We sell rehabilitation equipment to clinics from a catalogue. They ask for a hand rehabilitation exoskeleton glove for stroke patients: a powered trainer that closes and opens a strapped left hand while the forearm rests palm up on a table.

1. We need 100 a year. We are a small rehabilitation-equipment workshop: we cut no hardened moulding tools, and two fitters assemble by hand.
2. It fits an adult left hand: palm up to 84 mm wide and 30 mm thick, fingers 18 mm thick and 22 mm apart at the knuckles. From knuckle to middle joint it is 47 mm on the middle finger, 43 mm on index and ring, 35 mm on the little finger.
3. A therapist can shift each finger's setting at least 3 mm either way along the finger, with the hand in place.
4. The five digits move separately. Each finger bends at least 50° at the knuckle and 55° at the middle joint. The thumb swings at least 35° and pinches against the side of the index finger. A full closing takes 2.5 s at most.
5. It gives 12 N at each fingertip in use and never more than 20 N there. If a finger is held only between knuckle and middle joint, it gets 50 N at most.
6. No finger joint is driven more than 2° past straight. A stiff middle joint must not be forced, nor block its knuckle.
7. It carries 100 N of forearm leaning on it.
8. In every position it stays within 360 mm long, 200 mm wide and 150 mm high. It weighs 900 g at most.
9. It runs from our 12 V, 3 A medical adapter with a 5.5 x 2.1 mm plug and takes commands from a tablet by radio.
10. A latching stop within reach of the sound hand cuts motor power without software.
11. The lining under hand and forearm comes out for washing, and finger straps can be exchanged.

# The design

**What the hand asks of the drive**

1. *Load cases.* There are four: 12 N at a fingertip in use; 20 N there as the cap; 50 N when a finger is held only near its knuckle; and 100 N of forearm. The hand also has to be held down. With all four fingers held only near the knuckle, the loops there push with about 46 + 45 + 40 + 45 = 176 N, so each end of a strap over the palm pulls at least 88 N, reckoned as 90 N, and more if the hand levers on its heel.

2. *One linear actuator per digit, behind the knuckles.* Cables from a remote box only pull. A return spring would have to supply the 12 N of opening, and the motor would then work against 24 N to close. A 12 V screw actuator with 30 mm of travel pushes and pulls. Its case is 15 mm wide. The lanes fan by 2° and close to about 17 mm at the rear, which leaves about 2 mm between cases.

**Turning about a joint that has no room for a hinge**

3. *Curved tracks instead of hinge pins.* Fingers 18 mm thick at 22 mm pitch leave 4 mm between them. Hinge plates 1.5 mm thick from both neighbours would take 3 mm, leaving 1 mm for pin heads and skin. So each finger's carrier has an arc slot of 45 mm radius centred on the knuckle. Two 9 mm ball bearings between a pair of cheeks run in it. The middle joint has a 30 mm arc and the thumb a 33 mm one.

4. *Roller spacing.* The knuckle's rollers stand 25.5° apart. With rod thrust and finger force fully adding up, one roller carries at most (38 + 45) / sin 25.5° = 193 N, against a static rating of about 225 N.

5. *Carrier in one piece.* Track, spine and rear clevis are milled from 7075, so a finger slides without losing its actuator's zero. The whole module hangs on the carrier's root, which is therefore 12 mm wide and 6.5 mm deep. The carrier slides 4 mm either way under one M3 clamp screw, which a key reaches through the hood.

6. *Thrust.* The rod acts 30.5 mm from the knuckle. The middle finger, straight, is the worst case: 12 N x (47 + 14 + 14 x 1.4) mm / 28.1 mm = 34 N. In closing, its bridge limits the motor to 39 N; the actuator is rated 60 N. The thumb needs 12 x 40 / 35.5 = 13.5 N and is limited to 16 N.

**Making the middle joint follow, and letting it refuse**

7. *Links instead of more motors.* Four more actuators at 34 g would take a summed mass of about 813 g past 900 g. A single link along the back of the finger would straighten the middle joint as the knuckle bends. A rocker between a pull link and a push link reverses that motion. At 55° of knuckle the middle joint stands at 64 to 65°.

8. *Links on opposite sides.* The rocker's shaft passes through both cheeks, with one link on each side. The mechanism is then 17.7 mm wide over its low heads.

9. *Slip clutch.* Motor current can't show which joint is stiff. In each rocker a disc spring clamps a bronze arm, set to slip at 170 N mm. The outer loop then gets about 170 x 1.3 / 14 = 16 N, or 15 to 18 N as the links' leverage changes, and the knuckle moves on.

10. *Thumb.* Its axis stands nearly upright, so it closes sideways onto the index finger. It has one loop, 40 mm from its knuckle.

**Holding hand and forearm**

11. *Loops and saddles.* Nine loops of hook-and-loop tape pass through slots in printed saddles, so any loop can be exchanged.

12. *Strap pull goes into metal.* The palm strap runs from an aluminium eye, over the palm and round a horn. Eye and horn stand on shoes screwed to the 3 mm aluminium platform, because the splint's wall is only 1.7 mm thick.

13. *Shells.* A hood under the mechanism, a splint above it, a lid and a thumb cover enclose the actuators and the board; the finger links stay open in front. Someone's finger can be caught there, so guarding is missed so far. Each finger's links need a thin stretch sleeve; whether it fits between the fingers, stays out of the links and keeps a pressing finger out is to be tried. A foam liner sits in the splint on hook-and-loop coins.

**Power and stopping**

14. One four-layer board lies behind the actuators, with a radio controller and five bridges that each limit their motor's current in hardware. The input that opens a finger also switches its bridge to a lower limit. The normally closed stop switch sits in the motor supply, on the little finger's side. Supply, stop and actuator plugs differ, so none fits another kind's socket. The five actuator plugs are alike, though: a thumb plugged into the middle finger's socket would get 39 x 43 / 40 = 42 N, so each still needs its own key.

15. Each finger actuator's lead leaves near the rear pivot in a slack arch, since the case swings there. The thumb's lead is clipped to the hood's rim.

**How the pieces are made at 100 a year**

- Shells and saddles: powder-printed PA12, which needs no tool and allows closed bosses. Threads are melted-in inserts.
- Cheeks, links, platform and eye: laser-cut 6061 sheet; pivot holes are reamed. The fingers' cheeks and push links come in three lengths.
- Thumb bracket: 5052 sheet, cut and bent with 3 mm inner radii.
- Carriers and middle followers: milled 7075, hard anodised because rollers run in them.
- Drive forks and push arms: milled 6061.
- Pull arms and clutch plates: laser-cut phosphor bronze and stainless steel.
- Pins and rocker shafts: turned stainless steel. Shoulders on the roller and saddle pins set the cheek gap of 5.8 mm.
- Link and rocker bushes, thrust washers: turned acetal, running dry.
- Liner: moulded foam in a simple mould, shaped to lift out toward the thumb.
- Straps, loops and pads: cut from strip, then sewn, threaded or bonded.
- Bought: actuators, bearings, disc springs, screws, connectors, jack, stop switch and feet.

**Order of assembly and service**

1. Press bushes into links and push arms, rivet the links to their arms and set each clutch.
2. Build each module on one cheek: pins, washers, rollers, carrier, follower and saddle. Press on the second cheek and flare the roller pins.
3. Fit rocker, links and far saddle, then pin in the actuator with its fork.
4. Screw the finger modules to the platform and the thumb's module to its bracket, then the bracket to the platform.
5. Fit feet, inserts, board, jack and stop to the hood. Lower the platform in and plug in the leads.
6. Fit lid, thumb cover, splint, liner, pads, loops and straps.

With its module off the platform, an actuator comes out by two clipped pins. Changing a roller means drilling off flares and fitting new pins.

**Check against the brief**

1. Tooling: met; no hardened mould is needed. Volume: not shown until a first unit's assembly by two fitters is timed.
2. Hand sizes: met in the layout, with about 86 mm across the palm, 31 mm under its strap, and the pitch and finger lengths asked for; comfort to be tested.
3. Finger shift: met, 4 mm either way, with the finger open; in a fist the actuator's rod covers the clamp screw. The key comes from below, so the unit must be tilted or held over the table's edge.
4. Motion: angles met, with 55° at the knuckles, at least 64° at the middle joints and 40° at the thumb, which meets the side of the bent index finger about halfway. Time: not shown. The longest stroke takes 28.3 / 15 = 1.9 s if the rod keeps its listed speed under load. If that is the no-load speed, 34 N slows it to about 15 x (1 - 34 / 90) = 9.3 mm/s, and a finger needs 28.1 / 2.5 = 11.2 mm/s; then a faster actuator is needed. Thumb and index finger share space, so the controller must hold the thumb back in a fist.
5. Force:
   - 12 N: to be tested in closing; the worst finger reaches 39 x 28.1 / 80.6 = 13.6 N, but before friction. Missed in opening: under their opening limits the four fingers get only 9.4 to 10 N when straight, again before friction, the middle finger least, with 27 x 28.1 / 80.6 = 9.4 N; the buyer must say whether that will do.
   - 20 N cap: to be tested. The thumb gets 14.2 to 17.2 N under its limit of 16 N; a limit of 18 N would allow 18 x 43 / 40 = 19.4 N, a thin margin. A finger gets up to 18 N at slip. But when a clenched little finger is opened with its middle joint hard against the closed end of its track, the clutch no longer limits and the fingertip's lever shrinks to 35 x cos 65.5° + 14 = 28.5 mm. Under its closing limit the loop would then get about (33 x 30.5 - 170 x 1.4) / 28.5 = 27 N. The other fingers would get 28 to 29 N. So opening has its own current limits, 24 N for the little finger, 26 N for index and ring and 27 N for the middle finger. The little finger then gets (24 x 30.5 - 170 x 1.4) / 28.5 = 17.3 N and none of the four more than 17.5 N, at the price of opening force. If a rod pulls a tenth harder than set, the little finger gets (26.4 x 30.5 - 170 x 1.4) / 28.5 = 19.9 N, and a slack clutch adds to that, so this case is to be tested.
   - 50 N: to be tested, since the margin for the current limit's scatter is only 9%. The little finger gets the most, 33 x 30.5 / 22 = 46 N; a closing limit of 36 N would take it to 50 N. At 33 N it still gets 33 x 28.1 / (35 + 14 + 14 x 1.3) = 13.8 N at the fingertip.
6. Past straight: met, about 1.3° at most: 0.8° of overrun at the middle joint's track end and up to 0.5° of roller play. Stiff joint: the clutch slips; to be tested.
7. 100 N of forearm: to be tested.
8. Size: met, about 330 x 173 x 132 mm, the height in a fist. Mass: first estimate 700 g, pieces summed about 813 g; to be weighed.
9. Supply: met, 1.6 A with all motors at their limits and about 0.3 A for the electronics, of 3 A. Radio: to be tested.
10. Stop: met; the latching switch itself breaks the motor supply, on the sound hand's side.
11. Washing and exchange: met for liner and loops. The saddle pads are bonded and can only be wiped.

Other weak spots: 20 N sideways at an outer loop may sway a finger by 1 to 4 mm, an estimate to be tested. In 2.5 mm sheet the platform's ears would have little reserve at 90 N on each strap end, and a levering hand pulls harder. So the sheet is 3 mm thick, which bears (3 / 2.5)² = 1.44 times as much; the ears, the printed horn and the eye's melted-in insert still need a load test. On this sheet button heads on the fingers' rear screws would stand 0.3 mm into the splint's floor, so these screws have heads only 0.8 mm high, which clear it by 0.55 mm.

**To do next**

The model that follows has no sleeves yet.

1. Before release: try the sleeves on the moving fingers and settle their cut; key the actuator plugs; measure the actuator's speed under load.
2. Meanwhile: ask the buyer about the opening force; release waits for the answer.

design.py (build123d, millimetres) builds the pieces and their assembly, and ends with product, the parts list, where each made piece names the folder of its shop programs. Its other words: bodies: what moves as one, the first standing still; joins: how the copies of a body hold; joints: a tree, each at 0 in the pose drawn; loops: pins that close a linkage; cables: drawn only; order: each copy with the way it comes from, and how far; show: about six seconds of the product at work; yearly: how many are made in a year; spec: the ratings, loads, sizes and flows of such a product; drives: what moves each axis; tools: tool points with their payload. Part 1 of 3:

FILE: design.py
import functools
from math import acos, atan2, cos, degrees, dist, hypot, radians, sin, tau

from build123d import *


# A digit's frame: origin on its knuckle, X along it, Y toward the palm, Z across. Depth runs along -Y,
# and angles on the arcs run from the back of the hand toward the fingertip.
# An outline is a list of circles (x, y, r) that it wraps: r > 0 is a round corner, r < 0 a hollow one, 0 a sharp one.
KNUCKLE_Z = 58
FINGER_PITCH, FINGER_FAN = 22, 2
PHALANX = {"Short": 35, "Medium": 43, "Long": 47}  # knuckle to middle joint; a module of any size fits any lane
FINGERS = {  # knuckle x, lane, size, bend as worn
    "index": (-1, 1.5, "Medium", 15),
    "middle": (6, 0.5, "Long", 15),
    "ring": (0, -0.5, "Medium", 15),
    "little": (-4, -1.5, "Short", 15),
}
DIGITS = [*FINGERS, "thumb"]
THUMB_KNUCKLE, THUMB_YAW, THUMB_ROLL, THUMB_RISE, THUMB_BEND = (-27, 54.5, 83), 9, 12, 6, 23
RANGE, MIDDLE_RANGE = {"finger": 55, "thumb": 40}, 65.5
SPREAD = {"finger": 0, "thumb": 13}  # the open thumb stands this far out; halfway it meets the side of the bent index finger, and shut it lies over that finger's lane
FINGER_FORCE, FORCE_CAP, INNER_FORCE, ARM_WEIGHT = 12, 20, 50, 100  # at an outer loop, in use and at most; at an inner loop that bears alone; a forearm that leans on the splint
STRAP_PULL = 90  # on each end of the palm strap, while all four inner loops bear alone

# Arc guides and rollers: no hinge fits between the fingers, so each link runs on an arc about the finger's own joint
ROLLER_D, ROLLER_W, ROLLER_BORE, INNER_RING_D, ROLLER_PIN_BORE = 9, 4, 4, 5.6, 1.4  # ball bearing 684, on a hollow pin
PIN_D, STEM_D, SMALL_PIN_D, PIN_GRIP, PIN_SLIP, PIN_LEAD, HOLE_LEAD = 3, 2.5, 2, 0.02, 0.01, 0.2, 0.15  # ground pins in reamed holes
PRESS_D, STEM_PRESS_D, SMALL_PRESS_D = PIN_D - PIN_GRIP, STEM_D - PIN_GRIP, SMALL_PIN_D - PIN_GRIP
FLARE, FLARE_MOUTH = 0.25, 0.4  # a cone punch opens both mouths of a roller pin and flares its ends flush into the cheeks' countersinks
THRUST_D, THRUST_T, THRUST_HUB, THRUST_BORE = 12, 0.6, 0.3, 4.1  # acetal washers guide the track sideways; their hubs touch the inner ring only
TRACK_W, TRACK_T, TRACK_LEAD, OVERRUN = 9.1, 4.4, 0.2, 0.4  # hard anodising takes 0.025 of the width
GUIDE_RIM, FOLLOWER_RIM = 7.75, 6.55  # from the middle of the track
ARC = {"finger": (45, -57.5, -32), "thumb": (33, -30, -6)}  # radius, and where the cheeks carry the rollers
PIP_R, PIP_ROLLERS = 30, (20.5, 44.5)
PIP_TAIL = PIP_ROLLERS[0] - MIDDLE_RANGE
PIP_TRACK = (PIP_R, PIP_TAIL, PIP_ROLLERS[1])

# Carriers: guide, spine and rear clevis are one piece, so a finger slides without losing its drive's zero
SEAT = {"finger": 21, "thumb": 27}  # depth of the face that a carrier stands on
GUIDE_BACK, GUIDE_TAIL_R, NOSE_SWELL, GUIDE_THROAT = 16, 9.5, 0.5, (4, -21)  # depth of the flat that bears the splint's floor; the throat's radius and angle
GUIDE_RAILS, FOLLOWER_RAIL = [(10, 4, -25), (-10, -8, -18)], (-7.75, -6, -8)  # rails swell where they bend most: rim there, shift of its centre, angle
SPINE_T, HEEL_W, HOLLOW_R, STEP_R = 4.5, 10, 2.6, 1.5
FOOT, FOOT_W = {"finger": (-67, -50), "thumb": (-47, -31)}, {"finger": 12, "thumb": HEEL_W}
SPINE_BELLY, ROOT_HOLLOW, ROOT_T = (-70, -8.7, 20), -51, 6.5  # a finger's whole module hangs on its root, so spine and root are as deep as rod and fork allow
RIB_W, RIB_ROOM, RIB_END, BACK_RIB, RIB_FOOT_R = 8.8, 6.6, 2, (-24, 2), 0.5  # ribs carry the root's width round the end of the track; the room from its middle, an angle, and x and depth
CLAMP_T, CLAMP_RECESS_W = 4.5, 6.2  # the clamp screw's head is sunk clear of the rod
GUIDE_WINDOW = [(-27.5, -21.8, 2.8), (-22, -26.5, 2.8), (-19.5, -21.8, 2.8)]
FOOT_SCREW, HEEL_SCREW, HEEL_L = {"finger": -59, "thumb": -42}, 9, 13  # the heel's from the rear pivot
ADJUST = 4  # the thumb places the hand; each finger then slides this far either way, held by one screw that a key reaches through the hood
SLIDE_D, SLIDE_SLOT, SLIDE_PLAY, SLIDE_FLANGE, SLIDE_BORE = 4.8, 5, 0.15, (8, 0.5), 3.1

# Cheeks
CHEEK_T, CHEEK_GAP, EYE_R, ROLLER_EYE_R = 1.5, ROLLER_W + 2 * (THRUST_T + THRUST_HUB), 3.5, 5.5
CHEEK_OUT = CHEEK_GAP / 2 + CHEEK_T
CHEEK_BELLY, CHEEK_NECK, CHEEK_THROAT = (-10, -45.5, -10), (-23, -21, -9), (1, -20.5, -4)  # the throat from the middle joint
CHEEK_WINDOW = (7.3, 20.3, 4.7)  # its upper corners: in from the saddle's pins, depth, radius
WINDOW_REAR, WINDOW_FRONT = (15.5, -26.5), (-11, -25)  # its lower corners, from the knuckle and from the middle joint
THUMB_TIE = (18, -40)  # a pin that ties the thumb's cheeks at their corner
THUMB_ARM = [(15, -43.5, 4), (*THUMB_TIE, 4.5), (25, -27.5, -4), (45, -17, 3)]
THUMB_SHOULDER, THUMB_WINDOW, THUMB_WINDOW_D = [(22, -17, 4), (3, -20.5, 4)], (29.5, -17), 4
THUMB_POCKET = [(-3, -25.5, 2), (5.5, -34, 2.5), (10, -34, 2.5), (5, -27, 2.5)]

# Coupling of the middle joint: a rocker's shaft runs through both cheeks, with the pull link on one side and the push link on the other
ANCHOR, ANCHOR_ROOM = (0.4, -20.3), 3.3
ROCKER_AT, PUSH_EYE = (2.5, -31.5), (4.5, -18.9)  # from the knuckle, and from the middle joint
PULL_ARM, PUSH_ARM = (14, 121), (15.3, 0)  # length, angle
LINK_T, LINK_EYE_R, LINK_WAIST, LINK_NECK, LINK_BLEND = 1.5, 3.9, 4.5, 6.5, 6
BUSH_D, BUSH_GRIP, BUSH_BORE, BUSH_PLAY, BUSH_LEAD, FLANGE_D, FLANGE_T = 5, 0.04, 3.5, 0.1, 0.2, 5.6, 0.3
HUB_D, HUB_BORE, HUB_PROUD, HUB_FLANGE_D, HUB_EYE_R = 6.5, 5, 0.2, 7.5, 6.2  # one long bush in both cheeks
SHAFT_END_D, SHAFT_GRIP, PUSH_HUB_D = 3.5, 0.08, 7  # knurled, in the hub of the push arm
LOW_HEAD_D, LOW_HEAD_T, LOW_HEAD_EDGE, RIVET_SINK, END_PLAY = 6, 0.4, 0.3, 0.4, 0.1  # only smooth, low heads face the next finger

# Slip clutch in each rocker: a disc spring squeezes the bronze pull arm between the shaft's collar and a keyed plate
SLIP_TORQUE = 170  # N mm, set by the screw: a stiff middle joint gets 15 to 18 N at the outer loop, and the ends of its track bring the arms back into step
CLUTCH_D, COLLAR_T, PLATE_T, PLATE_PLAY = 10, 0.5, 0.5, 0.1
SPIGOT_D, SPIGOT_PLAY, SPIGOT_FLATS, FLATS_L, SPIGOT_THREAD, SHAFT_BORE_L = 6, 0.04, 5, 0.8, 5, 10
DISC_BORE, DISC_T, DISC_FREE, DISC_FITTED = 3.2, 0.3, 0.65, 0.48  # about 80 N as fitted
PULL_ARM_Z = CHEEK_OUT + HUB_PROUD + END_PLAY + COLLAR_T  # inner faces, from the middle of the finger
PULL_LINK_Z, PUSH_LINK_Z = PULL_ARM_Z + LINK_T + FLANGE_T, CHEEK_OUT + 0.5
PUSH_ARM_Z, PUSH_HUB_Z = PUSH_LINK_Z + LINK_T + FLANGE_T, CHEEK_OUT + FLANGE_T
SPACERS = {"Pull": PULL_LINK_Z - TRACK_T / 2, "Push": PUSH_LINK_Z - TRACK_T / 2}

# Drive: a 30 mm micro linear actuator between the carrier's clevis and a fork
CLOSED, ROD_SPEED, STALL_THRUST, STALL_AMPS, IDLE_AMPS = 69, 15, 90, 0.75, 0.06
THRUST = {"Short": 33, "Medium": 38, "Long": 39, "Thumb": 16}  # where each bridge's current limit holds the rod in closing: below INNER_FORCE at an inner loop, and below FORCE_CAP at the thumb's
OPENING_THRUST = {"Short": 24, "Medium": 26, "Long": 27, "Thumb": 16}  # and in opening: below FORCE_CAP at the outer loop of a clenched finger
HOME = 0.9  # rod travel left with the digit open, and about as much with it shut
ROD_D, ROD_L, STUD_L, LUG_W = 9, 50, 5, 6
CASE_FROM, CASE_TO, CASE_W, CASE_H, TUBE_TO, TUBE_W = 6, 42, 15, 18, 66, 12
LEAD_D, LEAD_OFF, LEAD_BEND, CORE_D = 2, (7, 6.3), 6.5, 1.4
FORK_PIN, FORK_REACH = {"finger": (30.5, -17), "thumb": (43, 12)}, {"finger": 68.5, "thumb": 51}  # radius and angle on the cheeks
FORK_ROOT, FORK_H, FORK_WAIST, FORK_NECK, FORK_GAP, FORK_W = 5, 6, 3.6, 7, 9.4, 13
SAW_D, SAW_OFF = 125, 17.5  # a fork's gap is sawn from both edges, which leaves a shallow ridge at its root
CLEVIS_H, CLEVIS_GAP = {"finger": 22.5, "thumb": 19}, LUG_W + 0.2
CLEVIS_PIN_D, HEAD_D, HEAD_T, CLIP_GROOVE, CLIP_W, CLIP_END = 2.97, 5, 0.8, 2.3, 0.65, 0.8  # groove to DIN 6799
PIN_GRIPS = {"Fork": FORK_W, "Clevis": HEEL_W}  # from head to clip, less the end play

# Loops of back-to-back hook-and-loop tape, and the saddles and pads behind the fingers
NEAR_LOOP, FAR_LOOP, THUMB_LOOP = {"Short": -13, "Medium": -17, "Long": -17}, 14, 40  # from the middle joint; the thumb's from its knuckle
TAPE_W, TAPE_T, LOOP_R, LOOP_CORNER, LAP_FROM = 12, 1, 9.6, 2, -25
LAPS = {"Loop": (115, 6), "Long loop": (115, 18), "Thumb loop": (180, 5)}  # where the lap ends, and the tail beyond it
FINGER_R, PAD_T, PAD_ARC = 9, 1.5, 100
SADDLE_BACK, SADDLE_LIP, SADDLE_L, SADDLE_W, SADDLE_EDGE = 13, 6.8, 16, 17, 1.5  # their pads stay 11 mm and more apart over the middle joint
NEAR_ENDS, NEAR_END_W = (-10.5, 10), 12  # a near saddle's end walls swell toward the keel, to which they carry the tape's pull
SLOT_L, SLOT_H, SLOT_FLOOR, SLOT_WINDOW = 13, 1.8, 11.6, 10
LUGS, LUG_DEPTH, LUG_R, LUG_BORE = {"finger": (-16.5, 7.5), "thumb": (-1, 5.5)}, 15.8, 2.7, 3.15  # a saddle's pins, from its loop
LUG_TRAVEL = 0.6  # the front hole of a finger's saddle is a slot, for the scatter of the printed pitch
KEEL_ROOM = 0.55  # over the follower's tail
SOLE_SCREWS, SOLE_DEPTH, SOLE_W, SOLE_SEAT, SOLE_HEAD_D, SOLE_THREAD = (9, 13.5), 14.8, 6, 13.2, 4.2, 4.7  # from the middle joint
SOLE_END, FOLLOWER_THROAT = 20, (3, -8)  # the throat's radius and angle

# Platform and thumb bracket
DECK_T, SHEET_T, BEND_R, LID_T = 3, 2.5, 3, 1.2  # the platform is thicker than the thumb bracket and the strap's eye, for the pull on its ears
DECK_Z = KNUCKLE_Z - SEAT["finger"]
DECK_TOP, LID_TOP = DECK_Z + DECK_T, DECK_Z + LID_T
DECK_REAR, DECK_HALF, DECK_EAR, EAR_REAR = -156, 33, 47.5, -108
DECK_NOSE = [(-55, 3 - DECK_EAR, 3), (-55, -40, 3), (-53, -34, -3), (-53, -26, -3), (-56, -15, 4), (-48, -2, -4), (-50, 6, 4), (-50, 14, 4),
             (-50, 25, -3), (-50, 34, -3), (-52, 40, 3), (-52, DECK_EAR - 3, 3)]  # follows the row of knuckles
DECK_WINDOWS = [((-85, -17.5), (25, 27)), ((-85, 18), (25, 28)), ((-113.5, 0), (27, 21)), ((-120, 21), (22, 12)), ((-120, -21), (22, 12)), ((-149.5, 9), (7, 20))]
M3_CLEAR, M2_5_CLEAR, M2_CLEAR, CLINCH_HOLE, INSERT_HOLE, INSERT_L, BOSS_D, KEY_HOLE = 3.4, 2.9, 2.2, 4.2, 4, 4, 8, 5
HOOD_SCREWS = [(x, y) for x in (-106, -82) for y in (-43.5, 43.5)]
SPLINT_SCREWS, TAIL_SCREW = [(x, side * y) for x, y in ((-59, 20), (-103, 18.5)) for side in (-1, 1)], (-224, 0)
SHOE_SCREWS, HEAD_ROOM = [(-57, -41), (-54, 41)], 6.2  # at the front of the deck's ears, close beside the outer carriers
SINK_D, SUNK = 6.8, 0.1  # for ISO 10642 M3
BRACKET_SCREWS, BRACKET_FOOT = [(-94, 42), (-70, 42)], [(-109, 39, 3), (-67, 39, 3)]
BRACKET_MIDDLE, BRACKET_W, BRACKET_KNEE = -73, 50, 6
BRACKET_WINDOW = [(-102, -6, 3), (-85, -15, 3), (-66, -18, 3), (-57, -6, 3)]
FLANGE_FROM, FLANGE_TO, FLANGE_LIP, TAB_W, TAB_REACH = -123, -36, 9, 10, 9

# Shells. Rows: x, floor z, then for the -y and the +y side: floor edge y, rim y, rim z, lean of the rim; the splint's end with the liner's two side walls
HOOD_WALL, SPLINT_WALL, COVER_WALL, FULLNESS = 1.3, 1.7, 1.2, 0.68
HOOD_ROWS = [(x, floor, -flat, -half, rim, 4, flat, half, rim, 4) for x, floor, flat, half, rim in (  # floor and rear end
    (-240, 6, 14, 42, 38.5), (-205, 2.5, 17, 45, 38.5), (-160, 1, 22, 47.5, 38.5), (-108, 1, 25, 49.5, 38.5),
    (-65, 1, 28, 50, 38.5), (-15, 1, 39, 52, 42), (34, 1, 43, 56, 48), (68, 5, 37, 57, 50))]
HOOD_REAR, HOOD_EDGE, HOOD_CORNER = HOOD_ROWS[0][0], 8, 3
FEET, FEET_D, FEET_H, FEET_RIM = [(x, side * y) for x, y in ((-195, 37), (25, 43)) for side in (-1, 1)], (10, 8.4), 3, 1  # stick-on rubber feet
FEET_SEAT_D = 13  # each foot stands in a closed cup that joins the floor all round
LID_SCREWS, LID_GAP, LID_VENTS, LID_VENT_L, LEAD_SLOT = [(-184, -40.5), (-184, 40.5)], 0.4, (-213, -206, -199, -192, -185, -178), 52, (-170.5, 30)
FLOOR_SLOT, FLOOR_PITCH = 4.5, 8  # slots across the floors air the motors and the liner
HOOD_SLOTS, SPLINT_SLOTS = [(-205, 5), (-155, 11), (-47, 6)], [(-180, 6), (-93, 4)]  # first x and count of each row
SPLINT_Z = KNUCKLE_Z - GUIDE_BACK
SPLINT_ROWS = [(x, SPLINT_Z, *rest) for x, *rest in (  # the little finger's wall flares and its padding thins, to take a palm 84 wide
    (-232, -8, -37, 80, -12, 20, 52, 82, 15, 11, 11), (-180, -8, -37.5, 79, -13, 20, 55.5, 82, 17, 11, 11),
    (-130, -10, -37.5, 78, -14, 20, 63, 84, 24, 10, 11), (-100, -14, -39.5, 78, -12, 21, 66, 86, 25, 8, 11),
    (-73, -26, -45, 77, -6, 28, 69.5, 87, 28, 5.5, 10), (-52, -33, -48, 76, -3, 34, 70.5, 87, 29, 4.5, 9),
    (-30, -35, -48.5, 73, -2, 35, 69.5, 86, 29, 4.5, 8), (-4, -35, -49, 70, -2, 35, 68, 85, 29, 4.5, 7))]
SPLINT_KEEL = [(-220, 31, 12), (2, 21, 2)]  # side views in xz, each pair for the -y and the +y side
SPLINT_NOSES = [(-30, 60, 11)], [(2, 54, 2), (-26, 60, -4), (-52, 70, 22)]
LINER_NOSES = [(-22, 71, 9)], [(2, 54, 2), (-30, 61, -5), (-56, 70, 21)]
SPLINT_RIMS = [(-60, 94, 2), (-214, 76, 17)], [(-100, 100, 2), (-214, 78, 17)]
FLOOR_FRONT, FLOOR_NOTCH = [(-18, -70, 0), (-87, 8, 80)], (-15, -29, 4)  # from above: the floor carries the back of the hand up to its knuckles
LINER_T, LINER_LEAD, BEAD, BEAD_LIP, BEAD_DROP, SHOULDER = 4.3, 1, 0.45, 0.8, 0.14, 0.18  # bead, drop and shoulder as shares of the side wall; the bead doesn't overhang its crease
LINER_TILT, LINER_SEAM, SEAM_W, SEAM_DEEP = 14.5, ((-92, 82), (-76, 77), (-58, 64)), 1.6, 0.8  # the liner lifts out toward the thumb; a seam, in xz, bounds the ball of the thumb
LINER_PADS, LINER_PAD_D, LINER_PAD_T = [(-200, 6), (-125, 5), (-28, -16), (-28, 16)], 19, 1.5
WALL_MARK, WALL_MARK_DEEP = ((-52, 60), (-49, 69)), 0.5  # a short groove in the little finger's wall, in xz

# Thumb cover, in the thumb's frame
COVER_HALF, COVER_EDGE = 13.5, 7
COVER_MOUTH, COVER_MOUTH_WALL = 16, 2.4  # the wall thickens from this x to the open nose
COVER_BACK = [(-120, 0, 14), (-120, -42.2, 14), (-89, -256.2, -200), (-3.5, 90, 150), (90, -18, 14), (90, 0, 14)]
COVER_PLAN = [(-141, -24.5, 0), (-141, -78, 0), (4.5, -78, 0), (17, -51, 8), (3, -40, 22), (-43, 16.5, -40)]
COVER_SCREWS, COVER_BOSS_D, COVER_HEAD_D, COVER_RECESS = [(-69, -35), (-106, -35)], 7, 5.4, 0.5
COVER_LEAD = (-127, -39)
COVER_STAY, STAY_W, STAY_THREAD, STAY_FLOOR, STAY_L = (-16, -49), 6, 4.5, 1.5, 12  # a third screw, through the back into a lug of the carrier, takes knocks on the nose
STAY_PLACE = Pos(COVER_STAY) * Rot(90, 0, 0)
VENT_W = 1.8
VENTS = [((-28, -44.5), (-11, -46), (7, -43.5)), ((-54, -35.5), (-25, -38.5), (1, -36.5)),
         ((-46, -30.3), (-26, -30.6), (-5, -28.5)), ((-81, -40), (-58, -39.8), (-38, -42)),
         ((-116.5, -45.5), (-99, -46.5), (-78, -45.2)), ((-113.5, -42), (-101, -41.8), (-88, -40))]

# Straps of loop-faced webbing: each doubles back and shuts on a length of hook tape that is sewn to its end
STRAP_T, HOOK_T = 1.5, 1
LAYER = STRAP_T + 0.04
PALM_X, PALM_SKEW, PALM_W = -9, 4, 12  # it lies along the crease of the palm, behind the knuckles, so that no finger folds over it
PALM_PLACE = Pos(PALM_X, 0, 0) * Rot(0, 0, -PALM_SKEW)  # the strap, its eye and its horn are drawn in this frame
PALM_CROWN, PALM_R, PALM_KNEES, FLAP_KNEE_R, FLAP_END = 82, 260, (7, 13), 22, (-46, 80.6)  # over a palm 30 thick
FLAP_PLAN = [(-PALM_W / 2, 60, 0), (-PALM_W / 2, 30, 0), (-4, 5, 0), (2, -38, 6), (-88, 1, 100), (PALM_W / 2, 37, 0), (PALM_W / 2, 60, 0)]
PAD_PLAN, PAD_BOW, PAD_END = [(1.5, 31, 1.4), (-299, 0, -300), (2.6, -37.5, 3.7), (-50.5, 0, 60)], 6.5, 16
PALM_HOOK_X, PALM_HOOK_W, PALM_HOOK_ARC = 1, 10, (98.5, 83)
CUSHION_T, CUSHION_W, CUSHION_ENDS = 2, 13, (-42, 66)  # on the skin, wider than the webbing: from this y to this height
STUD, STUD_Y, STUD_SEAT_T = (-13.5, 56), -51.5, 6  # it moves out with the flared wall, on a seat that holds its whole insert
EYE_BAR, EYE_BAR_H, EYE_SLOT, EYE_FIT, EYE_WRAP_R, SEWN_LAP = 50.5, 4.5, 2.5, 0.15, 2.25, (59, 71)  # the strap's end is sewn round the bar of a metal eye, in line with its pull
STRAP_EYE = [(-30, 52, 3), (-7, 47.5, 3), (7.5, 47.5, 3), (7.5, EYE_BAR + EYE_BAR_H - 3, 3), (-6.5, EYE_BAR + EYE_BAR_H + 3, -3), (*STUD, 4)]  # its tail lies in a pocket, so it can't swivel
BUTTRESS = [(-52, 43, 2), (-30, 43, 2), (-12.5, 46.5, 2), (-15.5, 59, 5), (-32, 54, 4), (-52, 46, 2)]
HORN_Y, HORN_T, HORN_BAR, HORN_TOP, HORN_SLOT, HORN_EDGE = 47.5, 6, 53.5, 60, 3, 1
HORN = [(-40, 43.5, 2), (-24, 50, 8), (7.5, 49.5, 4), (7.5, HORN_TOP - 4, 4), (-5, HORN_TOP - 6, 6), (-22, 67, -12), (-36, 51, 4)]
HORN_ROOT, HORN_ROOT_W = [(-56, 44, 2), (-18, 44.5, 2), (-18, 50, 2), (-36, 51, 4), (-56, 46, 2)], 18  # solid between horn, wall and shoe
SHOES, SHOE_T, SHOE_H = [((-65, -41.5), (26, 10)), ((-63.5, 41.5), (29, 10))], 4.5, 9  # horn and stud stand on these and pull on the platform, not on the thin wall
SHOE_STEP, SHOE_RELIEF_D, SHOE_RELIEF_H = -63, 6.6, 2.2  # behind this x the horn's shoe stands on the thumb bracket and bridges a screw's head
ARM_STRAP_X, ARM_STRAP_W, ARM_HOOK_W, ARM_CROWN, ARM_R, ARM_END = -194, 32, 30, (9, 106), 48, 80
ARM_RIMS, ARM_RIM_R = ((-29.5, 79.5), (46.5, 82.5)), 10.5
EARS, BAR_D, EAR_T, ARM_STRAP_START = ((-47, 63), (53, 57)), 6, 3, (57.6, 77)  # middle of each strap bar; the strap's short end is stitched down

# Electrics
BOARD_AT, BOARD_SIZE, BOARD_T, BOARD_RIM, BOARD_HOLE_D, BOARD_CORNER = (-191.5, 0, 13), (56, 65), 1.6, 4, 3.2, 3
BOARD_HOLES = [(x * (BOARD_SIZE[0] / 2 - BOARD_RIM), y * (BOARD_SIZE[1] / 2 - BOARD_RIM)) for x in (-1, 1) for y in (-1, 1)]
BOARD_PLACE = Pos(BOARD_AT)
DRIVE_SOCKETS = {digit: (21, y) for digit, y in zip(DIGITS, (10, 0, -10, -20, 20))}
POWER_SOCKETS, STOP_SOCKETS = {"supply": (-17, 19.5)}, {"stop": (-17, -19.5)}
SOCKET = {"Drive": (11.9, 4.5, 6), "Power": (5.8, 7.4, 7), "Stop": (5.8, 9.9, 7)}  # JST PH 5-way, JST XH 2-way and 3-way: no plug fits another kind's socket
OUTER_PINS = {"Power": 2.5, "Stop": 5}  # from first to last; the stop loop leaves its middle way empty
SOCKET_WALL, SOCKET_FLOOR, PLUG_GRIP, PLUG_TOP = 0.5, 1.7, 0.05, 9
JACK_AT, JACK_HOLE, JACK_DEPTH = (18, 27), 8, 13  # DC 5.5 x 2.1
STOP_AT, STOP_HOLE, STOP_DEPTH, STOP_TRAVEL = (-224.5, -45, 24.5), 16, 20, 3  # IEC 60947-5-1 16 mm control unit, on the side that the sound hand reaches
STOP_PAD_D, STOP_PAD_T = 27, 2.5
JACK_PLACE, STOP_PLACE = Pos(HOOD_REAR, *JACK_AT) * Rot(0, -90, 0), Pos(STOP_AT) * Rot(90, 0, 0)
CLIP_AT, CLIP_SIZE, CLIP_MOUTH = (LEAD_SLOT[0], 47.5, 40.5), (6, 3.6, 7), 1.5  # holds the thumb's lead on the hood's rim


def on_arc(radius, angle, centre=(0, 0)):
    return centre[0] + radius * sin(radians(angle)), centre[1] - radius * cos(radians(angle))


def polar(centre, radius, angle):
    return centre[0] + radius * cos(angle), centre[1] + radius * sin(angle)


def wrap(wheels, closed=True):
    """A line that wraps the circles (x, y, r), turning left on r > 0 and right on r < 0: (centre, r, first, last normal) of each."""
    pairs = list(zip(wheels, wheels[1:] + wheels[:1])) if closed else list(zip(wheels, wheels[1:]))
    ways = []
    for (x0, y0, r0), (x1, y1, r1) in pairs:
        share = (r0 - r1) / hypot(x1 - x0, y1 - y0)
        ways.append(atan2(y1 - y0, x1 - x0) - acos(max(-1, min(1, round(share, 10)))))
    ends = zip(ways[-1:] + ways[:-1], ways) if closed else zip(ways[:1] + ways, ways + ways[-1:])
    return [((x, y), r, a, a + (b - a) % tau if r > 0 else a - (a - b) % tau) for (x, y, r), (a, b) in zip(wheels, ends)]


def traced(turns, shift=0.0):
    """Lines and arcs of a wrapped line, shifted to its right."""
    edges, here = [], None
    for centre, r, a, b in turns:
        p, m, q = (polar(centre, r + shift, t) for t in (a, (a + b) / 2, b))
        if here and dist(here, p) > 1e-4:
            edges.append(Edge.make_line(here, p))
        if r:
            edges.append(Edge.make_three_point_arc(p, m, q))
        here = q
    return edges


def profile(wheels, inset=0.0):
    turns = wrap(list(wheels))
    return Face(Wire(traced([*turns, (polar(turns[0][0], turns[0][1], turns[0][2]), 0, turns[0][2], turns[0][2])], -inset)))


def band(wheels, thickness):
    """The edge view of a strip that wraps the circles."""
    turns = wrap(list(wheels), closed=False)
    caps = [Edge.make_line(*(polar(c, way * thickness / 2, a) for way in (1, -1))) for c, _, a, _ in (turns[0], turns[-1])]
    return Face(Wire([*traced(turns, thickness / 2), caps[1], *traced(turns, -thickness / 2), caps[0]]))


def crossing(p, a, q, b, way):
    """The point at a from p and at b from q."""
    d = dist(p, q)
    return polar(p, a, atan2(q[1] - p[1], q[0] - p[0]) + way * acos((a * a + d * d - b * b) / (2 * a * d)))


def heading(p, q):
    return degrees(atan2(q[1] - p[1], q[0] - p[0]))


def turned(p, angle, centre=(0, 0)):
    return polar(centre, dist(p, centre), radians(heading(centre, p) + angle))


def kind(digit):
    return "thumb" if digit == "thumb" else "finger"


def behind(centre, reach, y):
    """The point at that reach from a centre and at height y, on the wrist's side."""
    return centre[0] - (reach ** 2 - (y - centre[1]) ** 2) ** 0.5, y


def overrun(radius, first, last):
    return first - degrees(OVERRUN / radius), last + degrees(OVERRUN / radius)


def track(radius, *span):
    first, last = ((*on_arc(radius, angle), TRACK_W / 2) for angle in overrun(radius, *span))
    return profile([first, (0, 0, radius + TRACK_W / 2), last, (0, 0, TRACK_W / 2 - radius)])


def track_ends(which):
    radius, first, last = ARC[which]
    return radius, first - SPREAD[which], last - SPREAD[which] + RANGE[which]


def link_length(size=None):
    """Between the eyes of a finger's push link, or of the pull link."""
    return dist((PHALANX[size] + PUSH_EYE[0], PUSH_EYE[1]), on_arc(*PUSH_ARM, ROCKER_AT)) if size else dist(ANCHOR, on_arc(*PULL_ARM, ROCKER_AT))


def coupling(size, bend):
    """Turn of the rocker and of the middle joint for a bend of the knuckle, while the clutch holds."""
    joint, pulled = (PHALANX[size], 0), crossing(ROCKER_AT, PULL_ARM[0], turned(ANCHOR, -bend), link_length(), -1)
    swing = heading(ROCKER_AT, pulled) - heading((0, 0), on_arc(*PULL_ARM))
    eye = crossing(joint, hypot(*PUSH_EYE), on_arc(PUSH_ARM[0], PUSH_ARM[1] + swing, ROCKER_AT), link_length(size), 1)
    return swing % 360, heading(joint, eye) - heading((0, 0), PUSH_EYE)


def fork_pin(which, bend):
    radius, angle = FORK_PIN[which]
    return on_arc(radius, angle - SPREAD[which] + bend)


def rear_pivot(which):
    return behind(fork_pin(which, 0), CLOSED + HOME + FORK_ROOT + FORK_REACH[which], -SEAT[which] - CLEVIS_H[which])


def rod_out(which, bend):
    return dist(rear_pivot(which), fork_pin(which, bend)) - CLOSED - FORK_ROOT - FORK_REACH[which]


def base(digit):
    if digit == "thumb":
        return Pos(THUMB_KNUCKLE) * Rot(0, 0, THUMB_YAW) * Rot(180 - THUMB_ROLL, 0, 0) * Rot(0, THUMB_RISE, 0)
    x, lane = FINGERS[digit][:2]
    return Pos(x, lane * FINGER_PITCH, KNUCKLE_Z) * Rot(0, 0, lane * FINGER_FAN) * Rot(90, 0, 0)


def spot(place, x=0, y=0, z=0):
    return tuple((place * Pos(x, y, z)).position)


def way(place, x=0, y=0, z=0):
    return tuple(Vector(spot(place, x, y, z)) - place.position)


def mount_screws(which):
    """Along the seat of a carrier: the screws of its foot and of its heel."""
    return FOOT_SCREW[which], rear_pivot(which)[0] + HEEL_SCREW


def clamp_screws():
    return [spot(base(finger), FOOT_SCREW["finger"])[:2] for finger in FINGERS]


def seat_plane(depth):
    """The face at that depth, seen from the palm: its z runs toward the palm."""
    return Plane((0, -depth, 0), x_dir=(1, 0, 0), z_dir=(0, 1, 0))


# Finger mechanism

def rail(radius, rim, shift, angle):
    """The circle that bounds a swelling rail of a track: outside it for a rim over 0, else inside."""
    reach = radius + rim - shift
    return *on_arc(shift, angle), reach if rim > 0 else -reach


def throat(inner, radius, angle):
    """The hollow in which an inner rail ends."""
    return *on_arc(-inner[2] - radius, angle, inner[:2]), -radius


def carrier_outline(which):
    radius, first, last = track_ends(which)
    seat, back, (x, y) = -SEAT[which], -SEAT[which] - SPINE_T, rear_pivot(which)
    tail, nose = ((*on_arc(radius, angle), GUIDE_RIM) for angle in (first, last))
    outer, inner = (rail(radius, *swell) for swell in (GUIDE_RAILS if which == "finger" else [(GUIDE_RIM, 0, 0), (-GUIDE_RIM, 0, 0)]))
    if which == "finger":
        tail, nose = (tail[0], -GUIDE_BACK - GUIDE_TAIL_R, GUIDE_TAIL_R), (*on_arc(radius + NOSE_SWELL, last), GUIDE_RIM + NOSE_SWELL)
    rear = [(*behind(tail, tail[2] + HOLLOW_R, seat + HOLLOW_R), -HOLLOW_R), (x - EYE_R + 1, seat - 1, 1), (x, y, EYE_R), (x + EYE_R + HOLLOW_R, back - HOLLOW_R, -HOLLOW_R)]
    if which == "finger":
        root = [(x + HEEL_L + 2, back - SPINE_BELLY[2], -SPINE_BELLY[2]), SPINE_BELLY, (ROOT_HOLLOW, seat - ROOT_T - HOLLOW_R, -HOLLOW_R), outer]
        return [*rear, *root, nose, inner, throat(inner, *GUIDE_THROAT), (*ANCHOR, EYE_R), (ANCHOR[0] - 2, -GUIDE_BACK - EYE_R, EYE_R), tail]
    rear += [(*behind(outer, outer[2] + HOLLOW_R, back - HOLLOW_R), -HOLLOW_R), outer]
    (x, y), half = COVER_STAY, STAY_W / 2
    blends = [(at, -((outer[2] + HOLLOW_R) ** 2 - at ** 2) ** 0.5, -HOLLOW_R) for at in (x - half - HOLLOW_R, x + half + HOLLOW_R)]
    return [*rear, blends[0], (x - half + 1, y + 1, 1), (x + half - 1, y + 1, 1), blends[1], outer, nose, inner, tail]


def carrier_steps(which):
    """From, to and width of the heel, the spine, and what lies ahead of the foot."""
    pivot, (heel, toe) = rear_pivot(which)[0], FOOT[which]
    steps = (pivot - HEEL_L, heel, HEEL_W), (pivot + HEEL_L, heel, TRACK_T), (toe, ARC[which][0], RIB_W if which == "finger" else TRACK_T)
    return [step for step in steps if step[2] < FOOT_W[which]]


def cheek_room():
    """Between its ribs a finger's guide is only as thick as its track, for cheeks and thrust washers to pass."""
    radius, first, last = track_ends("finger")
    end, (x, depth), r = on_arc(radius, overrun(radius, first, last)[0]), BACK_RIB, RIB_ROOM
    return [(*end, r), (0, 0, radius + r), (*on_arc(radius + 2 * r, RIB_END), -r), (*on_arc(radius + 2 * r, RIB_END + 15), r), (radius - r, -radius - 2 * r, r),
            (radius - r, -GUIDE_BACK + r, r), (x + 2 * r, -GUIDE_BACK + r, r), (x, r - GUIDE_BACK - depth, -r)]


def track_mouths(part, *arc):
    """The edges of a track on both faces."""
    rim = track(*arc).outer_wire()
    return [e for e in part.edges() if abs(abs((e @ 0.5).Z) - TRACK_T / 2) < 0.01 and rim.distance_to(((e @ 0.5).X, (e @ 0.5).Y)) < 0.01]


def press_mouths(part, diameter):
    """Both ends of each hole of that size that a pin is pressed into."""
    return [e for e in part.edges().filter_by(GeomType.CIRCLE) if e.is_closed and round(2 * e.radius, 3) == round(diameter, 3)]


def carrier(which):
    (foot, heel), pivot, width = mount_screws(which), rear_pivot(which), FOOT_W[which]
    with BuildPart() as room:
        with BuildSketch(Plane.XY.offset(TRACK_T / 2)):
            add(profile(cheek_room()))
        extrude(amount=width)
        fillet(room.edges().group_by(Axis.Z)[0], RIB_FOOT_R)
        mirror(about=Plane.XY)
    with BuildPart() as part:
        with BuildSketch():
            add(profile(carrier_outline(which)))
            add(track(*track_ends(which)), mode=Mode.SUBTRACT)
            with Locations(pivot):
                Circle(PIN_D / 2, mode=Mode.SUBTRACT)
            if which == "finger":
                add(profile(GUIDE_WINDOW), mode=Mode.SUBTRACT)
                with Locations(ANCHOR):
                    Circle(STEM_PRESS_D / 2, mode=Mode.SUBTRACT)
        extrude(amount=width / 2, both=True)
        for start, end, left in carrier_steps(which):
            with BuildSketch(Plane.XZ):
                with Locations([(start, side * (left + width) / 2) for side in (1, -1)]):
                    RectangleRounded(end - start, width, STEP_R, align=(Align.MIN, Align.CENTER))
            extrude(amount=2 * ARC[which][0], mode=Mode.SUBTRACT)
        if which == "finger":
            add(room.part, mode=Mode.SUBTRACT)
        with Locations((pivot[0], -SEAT[which] - SPINE_T)):
            Box(2 * HEEL_L, 2 * CLEVIS_H[which], CLEVIS_GAP, align=(Align.CENTER, Align.MAX, Align.CENTER), mode=Mode.SUBTRACT)
        chamfer(track_mouths(part, *track_ends(which)), TRACK_LEAD)
        with BuildSketch(seat_plane(SEAT[which])):
            with Locations((heel, 0)):
                Circle(3 / 2)
            with Locations((foot, 0)):
                SlotCenterToCenter(2 * ADJUST, M3_CLEAR) if which == "finger" else Circle(3 / 2)
        extrude(amount=-2 * SPINE_T, mode=Mode.SUBTRACT)
        if which == "thumb":
            with Locations(STAY_PLACE):
                Hole(2.5 / 2, STAY_THREAD)
        else:
            with BuildSketch(seat_plane(SEAT[which] + CLAMP_T)):
                with Locations((foot, 0)):
                    SlotCenterToCenter(2 * ADJUST, CLAMP_RECESS_W)
            extrude(amount=-SPINE_T, mode=Mode.SUBTRACT)
            chamfer(press_mouths(part, STEM_PRESS_D), HOLE_LEAD)
    return part.part


def make_finger_carrier():
    return carrier("finger")


def make_thumb_carrier():
    return carrier("thumb")


def make_slide_bush():
    with BuildPart() as part:
        Cylinder(SLIDE_D / 2, DECK_T + SLIDE_PLAY, align=(Align.CENTER, Align.CENTER, Align.MIN))
        chamfer(part.edges().group_by(Axis.Z)[-1], BUSH_LEAD)
        Cylinder(SLIDE_FLANGE[0] / 2, SLIDE_FLANGE[1], align=(Align.CENTER, Align.CENTER, Align.MAX))
        Hole(SLIDE_BORE / 2)
    return part.part


def cheek_holes(size):
    """Where a cheek takes the fork's pin, the roller pins, the saddle's pins and a tie."""
    which = "thumb" if size == "Thumb" else "finger"
    radius, *angles = ARC[which]
    rollers = [on_arc(radius, a) for a in angles]
    if which == "finger":
        rollers += [on_arc(PIP_R, a, (PHALANX[size], 0)) for a in PIP_ROLLERS]
    loop = THUMB_LOOP if which == "thumb" else PHALANX[size] + NEAR_LOOP[size]
    return on_arc(*FORK_PIN[which]), rollers, [(loop + x, -LUG_DEPTH) for x in LUGS[which]], [THUMB_TIE] * (which == "thumb")


def cheek(size):
    driven, rollers, lugs, ties = cheek_holes(size)
    eyes, top = [(*at, ROLLER_EYE_R) for at in rollers], [(*at, LUG_DEPTH - SADDLE_BACK) for at in lugs[::-1]]
    if size == "Thumb":
        rim = [eyes[0], (*driven, EYE_R + 1), *THUMB_ARM, top[0], *THUMB_SHOULDER]
    else:
        joint, (x, y, r) = PHALANX[size], CHEEK_THROAT
        rim = [*eyes[:2], CHEEK_BELLY, (*ROCKER_AT, HUB_EYE_R), *eyes[2:], (joint + x, y, r), *top, (*ANCHOR, -ANCHOR_ROOM), (*driven, EYE_R + 1), CHEEK_NECK]
    with BuildPart() as part:
        with BuildSketch():
            add(profile(rim))
            for places, diameter in (([driven], PIN_D), (rollers, PRESS_D), (lugs + ties, SMALL_PRESS_D)):
                with Locations(places):
                    Circle(diameter / 2, mode=Mode.SUBTRACT)
            if size == "Thumb":
                with Locations(THUMB_WINDOW):
                    Circle(THUMB_WINDOW_D / 2, mode=Mode.SUBTRACT)
                add(profile(THUMB_POCKET), mode=Mode.SUBTRACT)
            else:
                with Locations(ROCKER_AT):
                    Circle(HUB_D / 2, mode=Mode.SUBTRACT)
                inset, depth, radius = CHEEK_WINDOW
                corners = (lugs[0][0] + inset, -depth), WINDOW_REAR, (joint + WINDOW_FRONT[0], WINDOW_FRONT[1]), (lugs[1][0] - inset, -depth)
                add(profile([(*at, radius) for at in corners]), mode=Mode.SUBTRACT)
        extrude(amount=CHEEK_T)
        chamfer(press_mouths(part, PRESS_D), FLARE)
        chamfer(press_mouths(part, SMALL_PRESS_D), HOLE_LEAD)
    return part.part


def make_short_cheek():
    return cheek("Short")


def make_medium_cheek():
    return cheek("Medium")


def make_long_cheek():
    return cheek("Long")


def make_thumb_cheek():
    return cheek("Thumb")


def follower_outline():
    inner, sole = rail(PIP_R, *FOLLOWER_RAIL), [(x, y, -y - SOLE_DEPTH) for x, y in (on_arc(PIP_R, PIP_ROLLERS[1]), PUSH_EYE)]
    return [(*on_arc(PIP_R, PIP_TAIL), FOLLOWER_RIM), (0, 0, PIP_R + FOLLOWER_RIM), *sole, throat(inner, *FOLLOWER_THROAT), inner]


def make_middle_follower():
    with BuildPart() as part:
        with BuildSketch():
            add(profile(follower_outline()))
            add(track(*PIP_TRACK), mode=Mode.SUBTRACT)
            with Locations(PUSH_EYE):
                Circle(STEM_PRESS_D / 2, mode=Mode.SUBTRACT)
        extrude(amount=TRACK_T / 2, both=True)
        chamfer(track_mouths(part, *PIP_TRACK), TRACK_LEAD)
        chamfer(press_mouths(part, STEM_PRESS_D), HOLE_LEAD)
        with BuildSketch(seat_plane(SOLE_DEPTH)):
            with Locations([(x, 0) for x in SOLE_SCREWS]):
                Circle(2 / 2)
        extrude(amount=-SOLE_THREAD, mode=Mode.SUBTRACT)
    return part.part


def lever_outline(length, hub_r):
    side = LINK_WAIST / 2 + LINK_BLEND
    necks = [LINK_NECK, length - LINK_NECK] if length > 3 * LINK_NECK else [(length + hub_r - LINK_EYE_R) / 2]
    return [(0, 0, hub_r), *((x, -side, -LINK_BLEND) for x in necks), (length, 0, LINK_EYE_R), *((x, side, -LINK_BLEND) for x in necks[::-1])]


def lever(length, hub_r, holes):
    """A flat arm or link along X with a hole in each end. A rivet's hole is countersunk from below."""
    with BuildPart() as part:
        with BuildSketch():
            add(profile(lever_outline(length, hub_r)))
            for x, diameter in zip((0, length), holes):
                with Locations((x, 0)):
                    Circle(diameter / 2, mode=Mode.SUBTRACT)
        extrude(amount=LINK_T)
        if STEM_D in holes:
            chamfer([e for e in part.edges().group_by(Axis.Z)[0] if e.is_closed and abs(2 * e.radius - STEM_D) < 0.01], RIVET_SINK)
    return part.part


def make_pull_arm():
    return lever(PULL_ARM[0], CLUTCH_D / 2, (SPIGOT_D, STEM_D))


def make_push_arm():
    """Its hub points to +Z, toward the cheek."""
    with BuildPart() as part:
        add(lever(PUSH_ARM[0], LINK_EYE_R, (SHAFT_END_D, BUSH_D)))
        with BuildSketch(Plane.XY.offset(LINK_T)):
            Circle(PUSH_HUB_D / 2)
            Circle(SHAFT_END_D / 2, mode=Mode.SUBTRACT)
        extrude(amount=PUSH_ARM_Z - PUSH_HUB_Z)
        chamfer(part.edges().group_by(Axis.Z)[-1].sort_by(SortBy.RADIUS)[0], HOLE_LEAD)
    return part.part


def make_pull_link():
    return lever(link_length(), LINK_EYE_R, (BUSH_D, BUSH_D))


def push_link(size):
    return lever(link_length(size), LINK_EYE_R, (STEM_D, BUSH_D))


def make_short_push_link():
    return push_link("Short")


def make_medium_push_link():
    return push_link("Medium")


def make_long_push_link():
    return push_link("Long")


def make_rocker_shaft():
    """Its origin lies in the middle of the finger."""
    end = -PULL_ARM_Z - LINK_T - PLATE_T
    with BuildPart() as part:
        add(stepped((SPIGOT_D - SPIGOT_PLAY, end, -PULL_ARM_Z), (CLUTCH_D, -PULL_ARM_Z, COLLAR_T - PULL_ARM_Z),
                    (HUB_BORE - BUSH_PLAY, COLLAR_T - PULL_ARM_Z, PUSH_HUB_Z), (SHAFT_END_D + SHAFT_GRIP, PUSH_HUB_Z, PUSH_ARM_Z + LINK_T)))
        chamfer([part.edges().group_by(Axis.Z)[k][0] for k in (0, -1)], PIN_LEAD)
        with BuildSketch(Plane.XY.offset(end)):
            Circle(SPIGOT_D)
            Rectangle(2 * SPIGOT_D, SPIGOT_FLATS, mode=Mode.SUBTRACT)
        extrude(amount=FLATS_L, mode=Mode.SUBTRACT)
        with Locations(Pos(0, 0, end) * FLIP):
            Hole(3 / 2, SPIGOT_THREAD)
            Hole(2.5 / 2, SHAFT_BORE_L)
    return part.part


def make_clutch_plate():
    with BuildPart() as part:
        with BuildSketch():
            Circle((SPIGOT_D + 2 * PLATE_PLAY) / 2)
            Rectangle(CLUTCH_D, SPIGOT_FLATS + PLATE_PLAY, mode=Mode.INTERSECT)
        key = extrude(amount=PLATE_T, mode=Mode.PRIVATE)
        Cylinder(CLUTCH_D / 2, PLATE_T, align=(Align.CENTER, Align.CENTER, Align.MIN))
        add(key, mode=Mode.SUBTRACT)
    return part.part


def bush(diameter, length, bore, flange_d, flange_t):
    with BuildPart() as part:
        Cylinder((diameter + BUSH_GRIP) / 2, length, align=(Align.CENTER, Align.CENTER, Align.MIN))
        chamfer(part.edges().group_by(Axis.Z)[-1], BUSH_LEAD)
        Cylinder(flange_d / 2, flange_t, align=(Align.CENTER, Align.CENTER, Align.MAX))
        Hole(bore / 2)
    return part.part


def make_hub_bush():
    return bush(HUB_D, 2 * CHEEK_OUT + HUB_PROUD, HUB_BORE, HUB_FLANGE_D, FLANGE_T)


def make_bush():
    return bush(BUSH_D, LINK_T, BUSH_BORE, FLANGE_D, FLANGE_T)


def make_pull_spacer():
    return bush(BUSH_D, LINK_T, BUSH_BORE, FLANGE_D, SPACERS["Pull"])


def make_push_spacer():
    return bush(BUSH_D, LINK_T, BUSH_BORE, FLANGE_D, SPACERS["Push"])


def link_pin(flange, stem, stem_d=STEM_D, lead=PIN_LEAD):
    """Its shoulder stands on z = 0 and leaves the link its end play; the stem lies below."""
    neck = flange + LINK_T + END_PLAY
    with BuildPart() as part:
        add(stepped((stem_d, -stem, 0), (BUSH_BORE - BUSH_PLAY, 0, neck), (LOW_HEAD_D, neck, neck + LOW_HEAD_T)))
        chamfer(part.edges().group_by(Axis.Z)[-1], LOW_HEAD_EDGE)
        if lead:
            chamfer(part.edges().group_by(Axis.Z)[0], lead)
    return part.part


def make_pull_pin():
    return link_pin(SPACERS["Pull"], TRACK_T)


def make_push_pin():
    return link_pin(SPACERS["Push"], TRACK_T)


def make_link_rivet():
    """As set."""
    with BuildPart() as part:
        add(link_pin(FLANGE_T, LINK_T, lead=0))
        with Locations((0, 0, -LINK_T)):
            Cone(STEM_D / 2 + RIVET_SINK, STEM_D / 2, RIVET_SINK, align=(Align.CENTER, Align.CENTER, Align.MIN))
    return part.part


def make_thrust_washer():
    with BuildPart() as part:
        Cylinder(INNER_RING_D / 2, THRUST_HUB, align=(Align.CENTER, Align.CENTER, Align.MIN))
        Cylinder(THRUST_D / 2, THRUST_T, align=(Align.CENTER, Align.CENTER, Align.MAX))
        Hole(THRUST_BORE / 2)
    return part.part


def headed_pin(name):
    groove = PIN_GRIPS[name] + END_PLAY
    with BuildPart() as part:
        Cylinder(HEAD_D / 2, HEAD_T, align=(Align.CENTER, Align.CENTER, Align.MIN))
        Cylinder(CLEVIS_PIN_D / 2, groove + CLIP_W + CLIP_END, align=(Align.CENTER, Align.CENTER, Align.MAX))
        chamfer(part.edges().group_by(Axis.Z)[0], PIN_LEAD)
        with BuildSketch(Plane.XY.offset(-groove)):
            Circle(CLEVIS_PIN_D)
            Circle(CLIP_GROOVE / 2, mode=Mode.SUBTRACT)
        extrude(amount=-CLIP_W, mode=Mode.SUBTRACT)
    return part.part


def make_fork_pin():
    return headed_pin("Fork")

def make_clevis_pin():
    return headed_pin("Clevis")


def shouldered_pin(middle, end):
    """Both cheeks are pressed home against its shoulders, which set their gap."""
    with BuildPart() as part:
        Cylinder(end / 2, 2 * CHEEK_OUT)
        chamfer(part.edges().filter_by(GeomType.CIRCLE), PIN_LEAD)
        Cylinder(middle / 2, CHEEK_GAP)
    return part.part


def roller_pin_blank():
    with BuildPart() as part:
        add(shouldered_pin(ROLLER_BORE - PIN_SLIP, PIN_D))
        Hole(ROLLER_PIN_BORE / 2)
    return part.part


def make_roller_pin():
    """As set: its flares keep the cheeks on its shoulders."""
    with BuildPart() as part:
        add(roller_pin_blank())
        with Locations(Pos(0, 0, -CHEEK_OUT), FLIP * Pos(0, 0, -CHEEK_OUT)):
            Cone(PRESS_D / 2 + FLARE, PRESS_D / 2, FLARE, align=(Align.CENTER, Align.CENTER, Align.MIN))
        with Locations(Pos(0, 0, CHEEK_OUT), FLIP * Pos(0, 0, CHEEK_OUT)):
            CounterSinkHole(ROLLER_PIN_BORE / 2, ROLLER_PIN_BORE / 2 + FLARE_MOUTH, CHEEK_OUT, counter_sink_angle=90)
    return part.part


def make_saddle_pin():
    return shouldered_pin(PIN_D, SMALL_PIN_D)


def fork_outline(which):
    root, half, side = -FORK_REACH[which] - FORK_ROOT, FORK_H / 2, FORK_WAIST / 2 + LINK_BLEND
    upper = [(-FORK_NECK, side, -LINK_BLEND), (root + FORK_ROOT + FORK_NECK, side, -LINK_BLEND), (root + FORK_ROOT, 0.5, half - 0.5), (root + 0.5, half - 0.5, 0.5)]
    return [(0, 0, half), *upper, *((x, -y, r) for x, y, r in upper[::-1])]


def saw_centres(which):
    x = ((SAW_D / 2) ** 2 - SAW_OFF ** 2) ** 0.5 - FORK_REACH[which]
    return [(x, side * SAW_OFF) for side in (1, -1)]


def fork(which):
    with BuildPart() as part:
        with BuildSketch():
            add(profile(fork_outline(which)))
            Circle(PIN_D / 2, mode=Mode.SUBTRACT)
        extrude(amount=FORK_W / 2, both=True)
        with BuildSketch():
            with Locations(saw_centres(which)):
                Circle(SAW_D / 2)
        extrude(amount=FORK_GAP / 2, both=True, mode=Mode.SUBTRACT)
        with BuildSketch(Plane.YZ.offset(-FORK_REACH[which] - FORK_ROOT)):
            Circle(3 / 2)
        extrude(amount=FORK_ROOT, mode=Mode.SUBTRACT)
    return part.part


def make_finger_fork():
    return fork("finger")


def make_thumb_fork():
    return fork("thumb")


def near_plan():
    (rear, front), r = NEAR_ENDS, SADDLE_EDGE
    side = [(rear + r, r - NEAR_END_W / 2), (r - SADDLE_L / 2, r - SADDLE_W / 2), (SADDLE_L / 2 - r, r - SADDLE_W / 2), (front - r, r - NEAR_END_W / 2)]
    return [*((x, y, r) for x, y in side), *((x, -y, r) for x, y in side[::-1])]


def saddle(keel, width, plan=None):
    """About its loop: a trough with a slot for the tape, on a keel."""
    with BuildPart() as part:
        with BuildSketch(seat_plane(SADDLE_BACK)):
            add(profile(plan)) if plan else RectangleRounded(SADDLE_L, SADDLE_W, SADDLE_EDGE)
        extrude(amount=SADDLE_BACK - SADDLE_LIP)
        with BuildSketch():
            add(profile(keel))
        extrude(amount=width / 2, both=True)
        Cylinder(FINGER_R + PAD_T, 80, rotation=(0, 90, 0), mode=Mode.SUBTRACT)
        with Locations((0, -SLOT_FLOOR)):
            Box(SLOT_L, SLOT_H, 2 * SADDLE_W, align=(Align.CENTER, Align.MIN, Align.CENTER), mode=Mode.SUBTRACT)
            Box(SLOT_L, SADDLE_BACK, SLOT_WINDOW, align=(Align.CENTER, Align.MIN, Align.CENTER), mode=Mode.SUBTRACT)
    return part.part


def pinned_saddle(which):
    """A finger's keel arches over the tail of its follower."""
    (x, y), (rear, front), travel = on_arc(PIP_R, PIP_TAIL), LUGS[which], LUG_TRAVEL if which == "finger" else 0
    ends = [(at, -LUG_DEPTH, LUG_R) for at in (rear, front + travel / 2)]
    arch = [(x - NEAR_LOOP[size], y, -FOLLOWER_RIM - KEEL_ROOM) for size in ("Short", "Long") if which == "finger"]
    if which == "finger":
        plan, top = near_plan(), [(NEAR_ENDS[1] - 0.5, -SLOT_FLOOR, 0), (NEAR_ENDS[0] + 1, -SLOT_FLOOR + 0.8, 0)]
    else:
        plan, top = None, [(SADDLE_L / 2 - 0.5, -SLOT_FLOOR, 0), (rear - LUG_R - 1, -SLOT_FLOOR - 0.5, 0)]
    with BuildPart() as part:
        add(saddle([ends[0], *arch, ends[1], *top], CHEEK_GAP - END_PLAY, plan))
        with BuildSketch():
            with Locations((rear, -LUG_DEPTH)):
                Circle(LUG_BORE / 2)
            with Locations((front, -LUG_DEPTH)):
                SlotCenterToCenter(travel, LUG_BORE) if travel else Circle(LUG_BORE / 2)
        extrude(amount=CHEEK_GAP / 2, both=True, mode=Mode.SUBTRACT)
    return part.part


def make_near_saddle():
    return pinned_saddle("finger")


def make_thumb_saddle():
    return pinned_saddle("thumb")


def make_far_saddle():
    screws, rear = [(x - FAR_LOOP, 0) for x in SOLE_SCREWS], -SADDLE_L / 2
    with BuildPart() as part:
        add(saddle([(rear, 0.5 - SADDLE_BACK, 0), (rear, -SOLE_DEPTH, 0), (SOLE_END - FAR_LOOP, -SOLE_DEPTH, 0), (-rear, 0.5 - SADDLE_BACK, 0)], SOLE_W))
        with BuildSketch(seat_plane(SOLE_DEPTH)):
            with Locations(screws):
                Circle(M2_CLEAR / 2)
        extrude(amount=SOLE_DEPTH, mode=Mode.SUBTRACT)
        with BuildSketch(seat_plane(SOLE_SEAT)):
            add(profile([(*at, SOLE_HEAD_D / 2) for at in screws]))
        extrude(amount=SOLE_SEAT, mode=Mode.SUBTRACT)
    return part.part


# Soft pieces: each is a strip that wraps circles in its XY and is as wide as its Z

def pad_line():
    radius, half, flat = FINGER_R + PAD_T / 2, radians(PAD_ARC / 2), 0.05
    ends = [polar(polar((0, 0), radius, side * half - tau / 4), flat, side * half - tau / 4 + side * tau / 4) for side in (-1, 1)]
    return [(*ends[0], 0), (0, 0, radius), (*ends[1], 0)]


def loop_line(name):
    """The tape runs round the finger, through the saddle's slot and back over itself."""
    (lap_to, tail), corner, floor, lap = LAPS[name], LOOP_CORNER, TAPE_T / 2 - SLOT_FLOOR, LOOP_R + TAPE_T + 0.05
    start = polar(polar((0, 0), LOOP_R, radians(LAP_FROM)), 0.5, radians(LAP_FROM - 90))
    end = polar(polar((0, 0), lap, radians(lap_to)), tail, radians(lap_to + 90))
    mouth = (SADDLE_W + TAPE_T) / 2 + 0.2 - corner
    return [(*start, 0), (0, 0, LOOP_R), *((side * mouth, floor + corner, corner) for side in (-1, 1)), (0, 0, lap), (*end, 0)]


def strip(line, thickness, width):
    with BuildPart() as part:
        extrude(band(line, thickness), amount=width / 2, both=True)
    return part.part


def make_saddle_pad():
    return strip(pad_line(), PAD_T, SADDLE_L)


def make_loop():
    return strip(loop_line("Loop"), TAPE_T, TAPE_W)


def make_long_loop():
    return strip(loop_line("Long loop"), TAPE_T, TAPE_W)


def make_thumb_loop():
    return strip(loop_line("Thumb loop"), TAPE_T, TAPE_W)


# Bought units

def make_actuator_case():
    with BuildPart() as part:
        with BuildSketch(Plane.YZ.offset(CASE_FROM)):
            with Locations(((CASE_H - CASE_W) / 2, 0)):
                RectangleRounded(CASE_H, CASE_W, 2.5)
        extrude(amount=CASE_TO - CASE_FROM)
        with BuildSketch(Plane.YZ.offset(CASE_TO)):
            RectangleRounded(TUBE_W, TUBE_W, 1.5)
        extrude(amount=TUBE_TO - CASE_TO)
        with BuildSketch():
            Circle(EYE_R)
            Rectangle(CASE_FROM, 2 * EYE_R, align=(Align.MIN, Align.CENTER))
            Circle(PIN_D / 2, mode=Mode.SUBTRACT)
        extrude(amount=LUG_W / 2, both=True)
        with BuildSketch(Plane.YZ.offset(CLOSED - ROD_L - HOME)):
            Circle(ROD_D / 2 + 0.04)
        extrude(amount=ROD_L, mode=Mode.SUBTRACT)
    return part.part


def make_actuator_rod():
    with BuildPart() as part:
        with BuildSketch(Plane.YZ):
            Circle(ROD_D / 2)
        extrude(amount=-ROD_L)
        with BuildSketch(Plane.YZ):
            Circle(3 / 2)
        extrude(amount=STUD_L)
    return part.part


def make_roller():
    with BuildPart() as part:
        Cylinder(ROLLER_D / 2, ROLLER_W, align=(Align.CENTER, Align.CENTER, Align.MIN))
        chamfer(part.edges().filter_by(GeomType.CIRCLE), 0.15)
        Hole(ROLLER_BORE / 2)
    return part.part


def screw(thread, length, head_d, head_h, key, style):
    with BuildPart() as part:
        with BuildSketch(Plane.XZ):
            with BuildLine():
                tip = [(0, -length), (0.38 * thread, -length), (thread / 2, 0.12 * thread - length)]
                if style == "countersunk":
                    Polyline(*tip, (thread / 2, -head_h), (head_d / 2, 0), (0, 0), close=True)
                else:
                    shoulder = (head_d / 2, (0.15 if style == "button" else 0.42) * head_h)
                    crown = (0.2 * head_d if style == "button" else 0.3 * head_d, head_h)
                    Polyline(crown, (0, head_h), *tip, (thread / 2, 0), (head_d / 2, 0), shoulder)
                    SagittaArc(shoulder, crown, -0.1 * head_h)
            make_face()
        revolve(axis=Axis.Z)
        with BuildSketch(Plane.XY.offset(0 if style == "countersunk" else head_h)):
            if style == "pan":
                Rectangle(key, key / 4)
                Rectangle(key / 4, key)
            else:
                RegularPolygon(key / 2, 6, major_radius=False)
        extrude(amount=-0.58 * head_h, mode=Mode.SUBTRACT)
    return part.part


def ring(outside, bore, low, high, sides=0):
    with BuildPart() as part:
        with BuildSketch(Plane.XY.offset(low)):
            RegularPolygon(outside / 2, sides, major_radius=False) if sides else Circle(outside / 2)
            Circle(bore / 2, mode=Mode.SUBTRACT)
        extrude(amount=high - low)
    return part.part
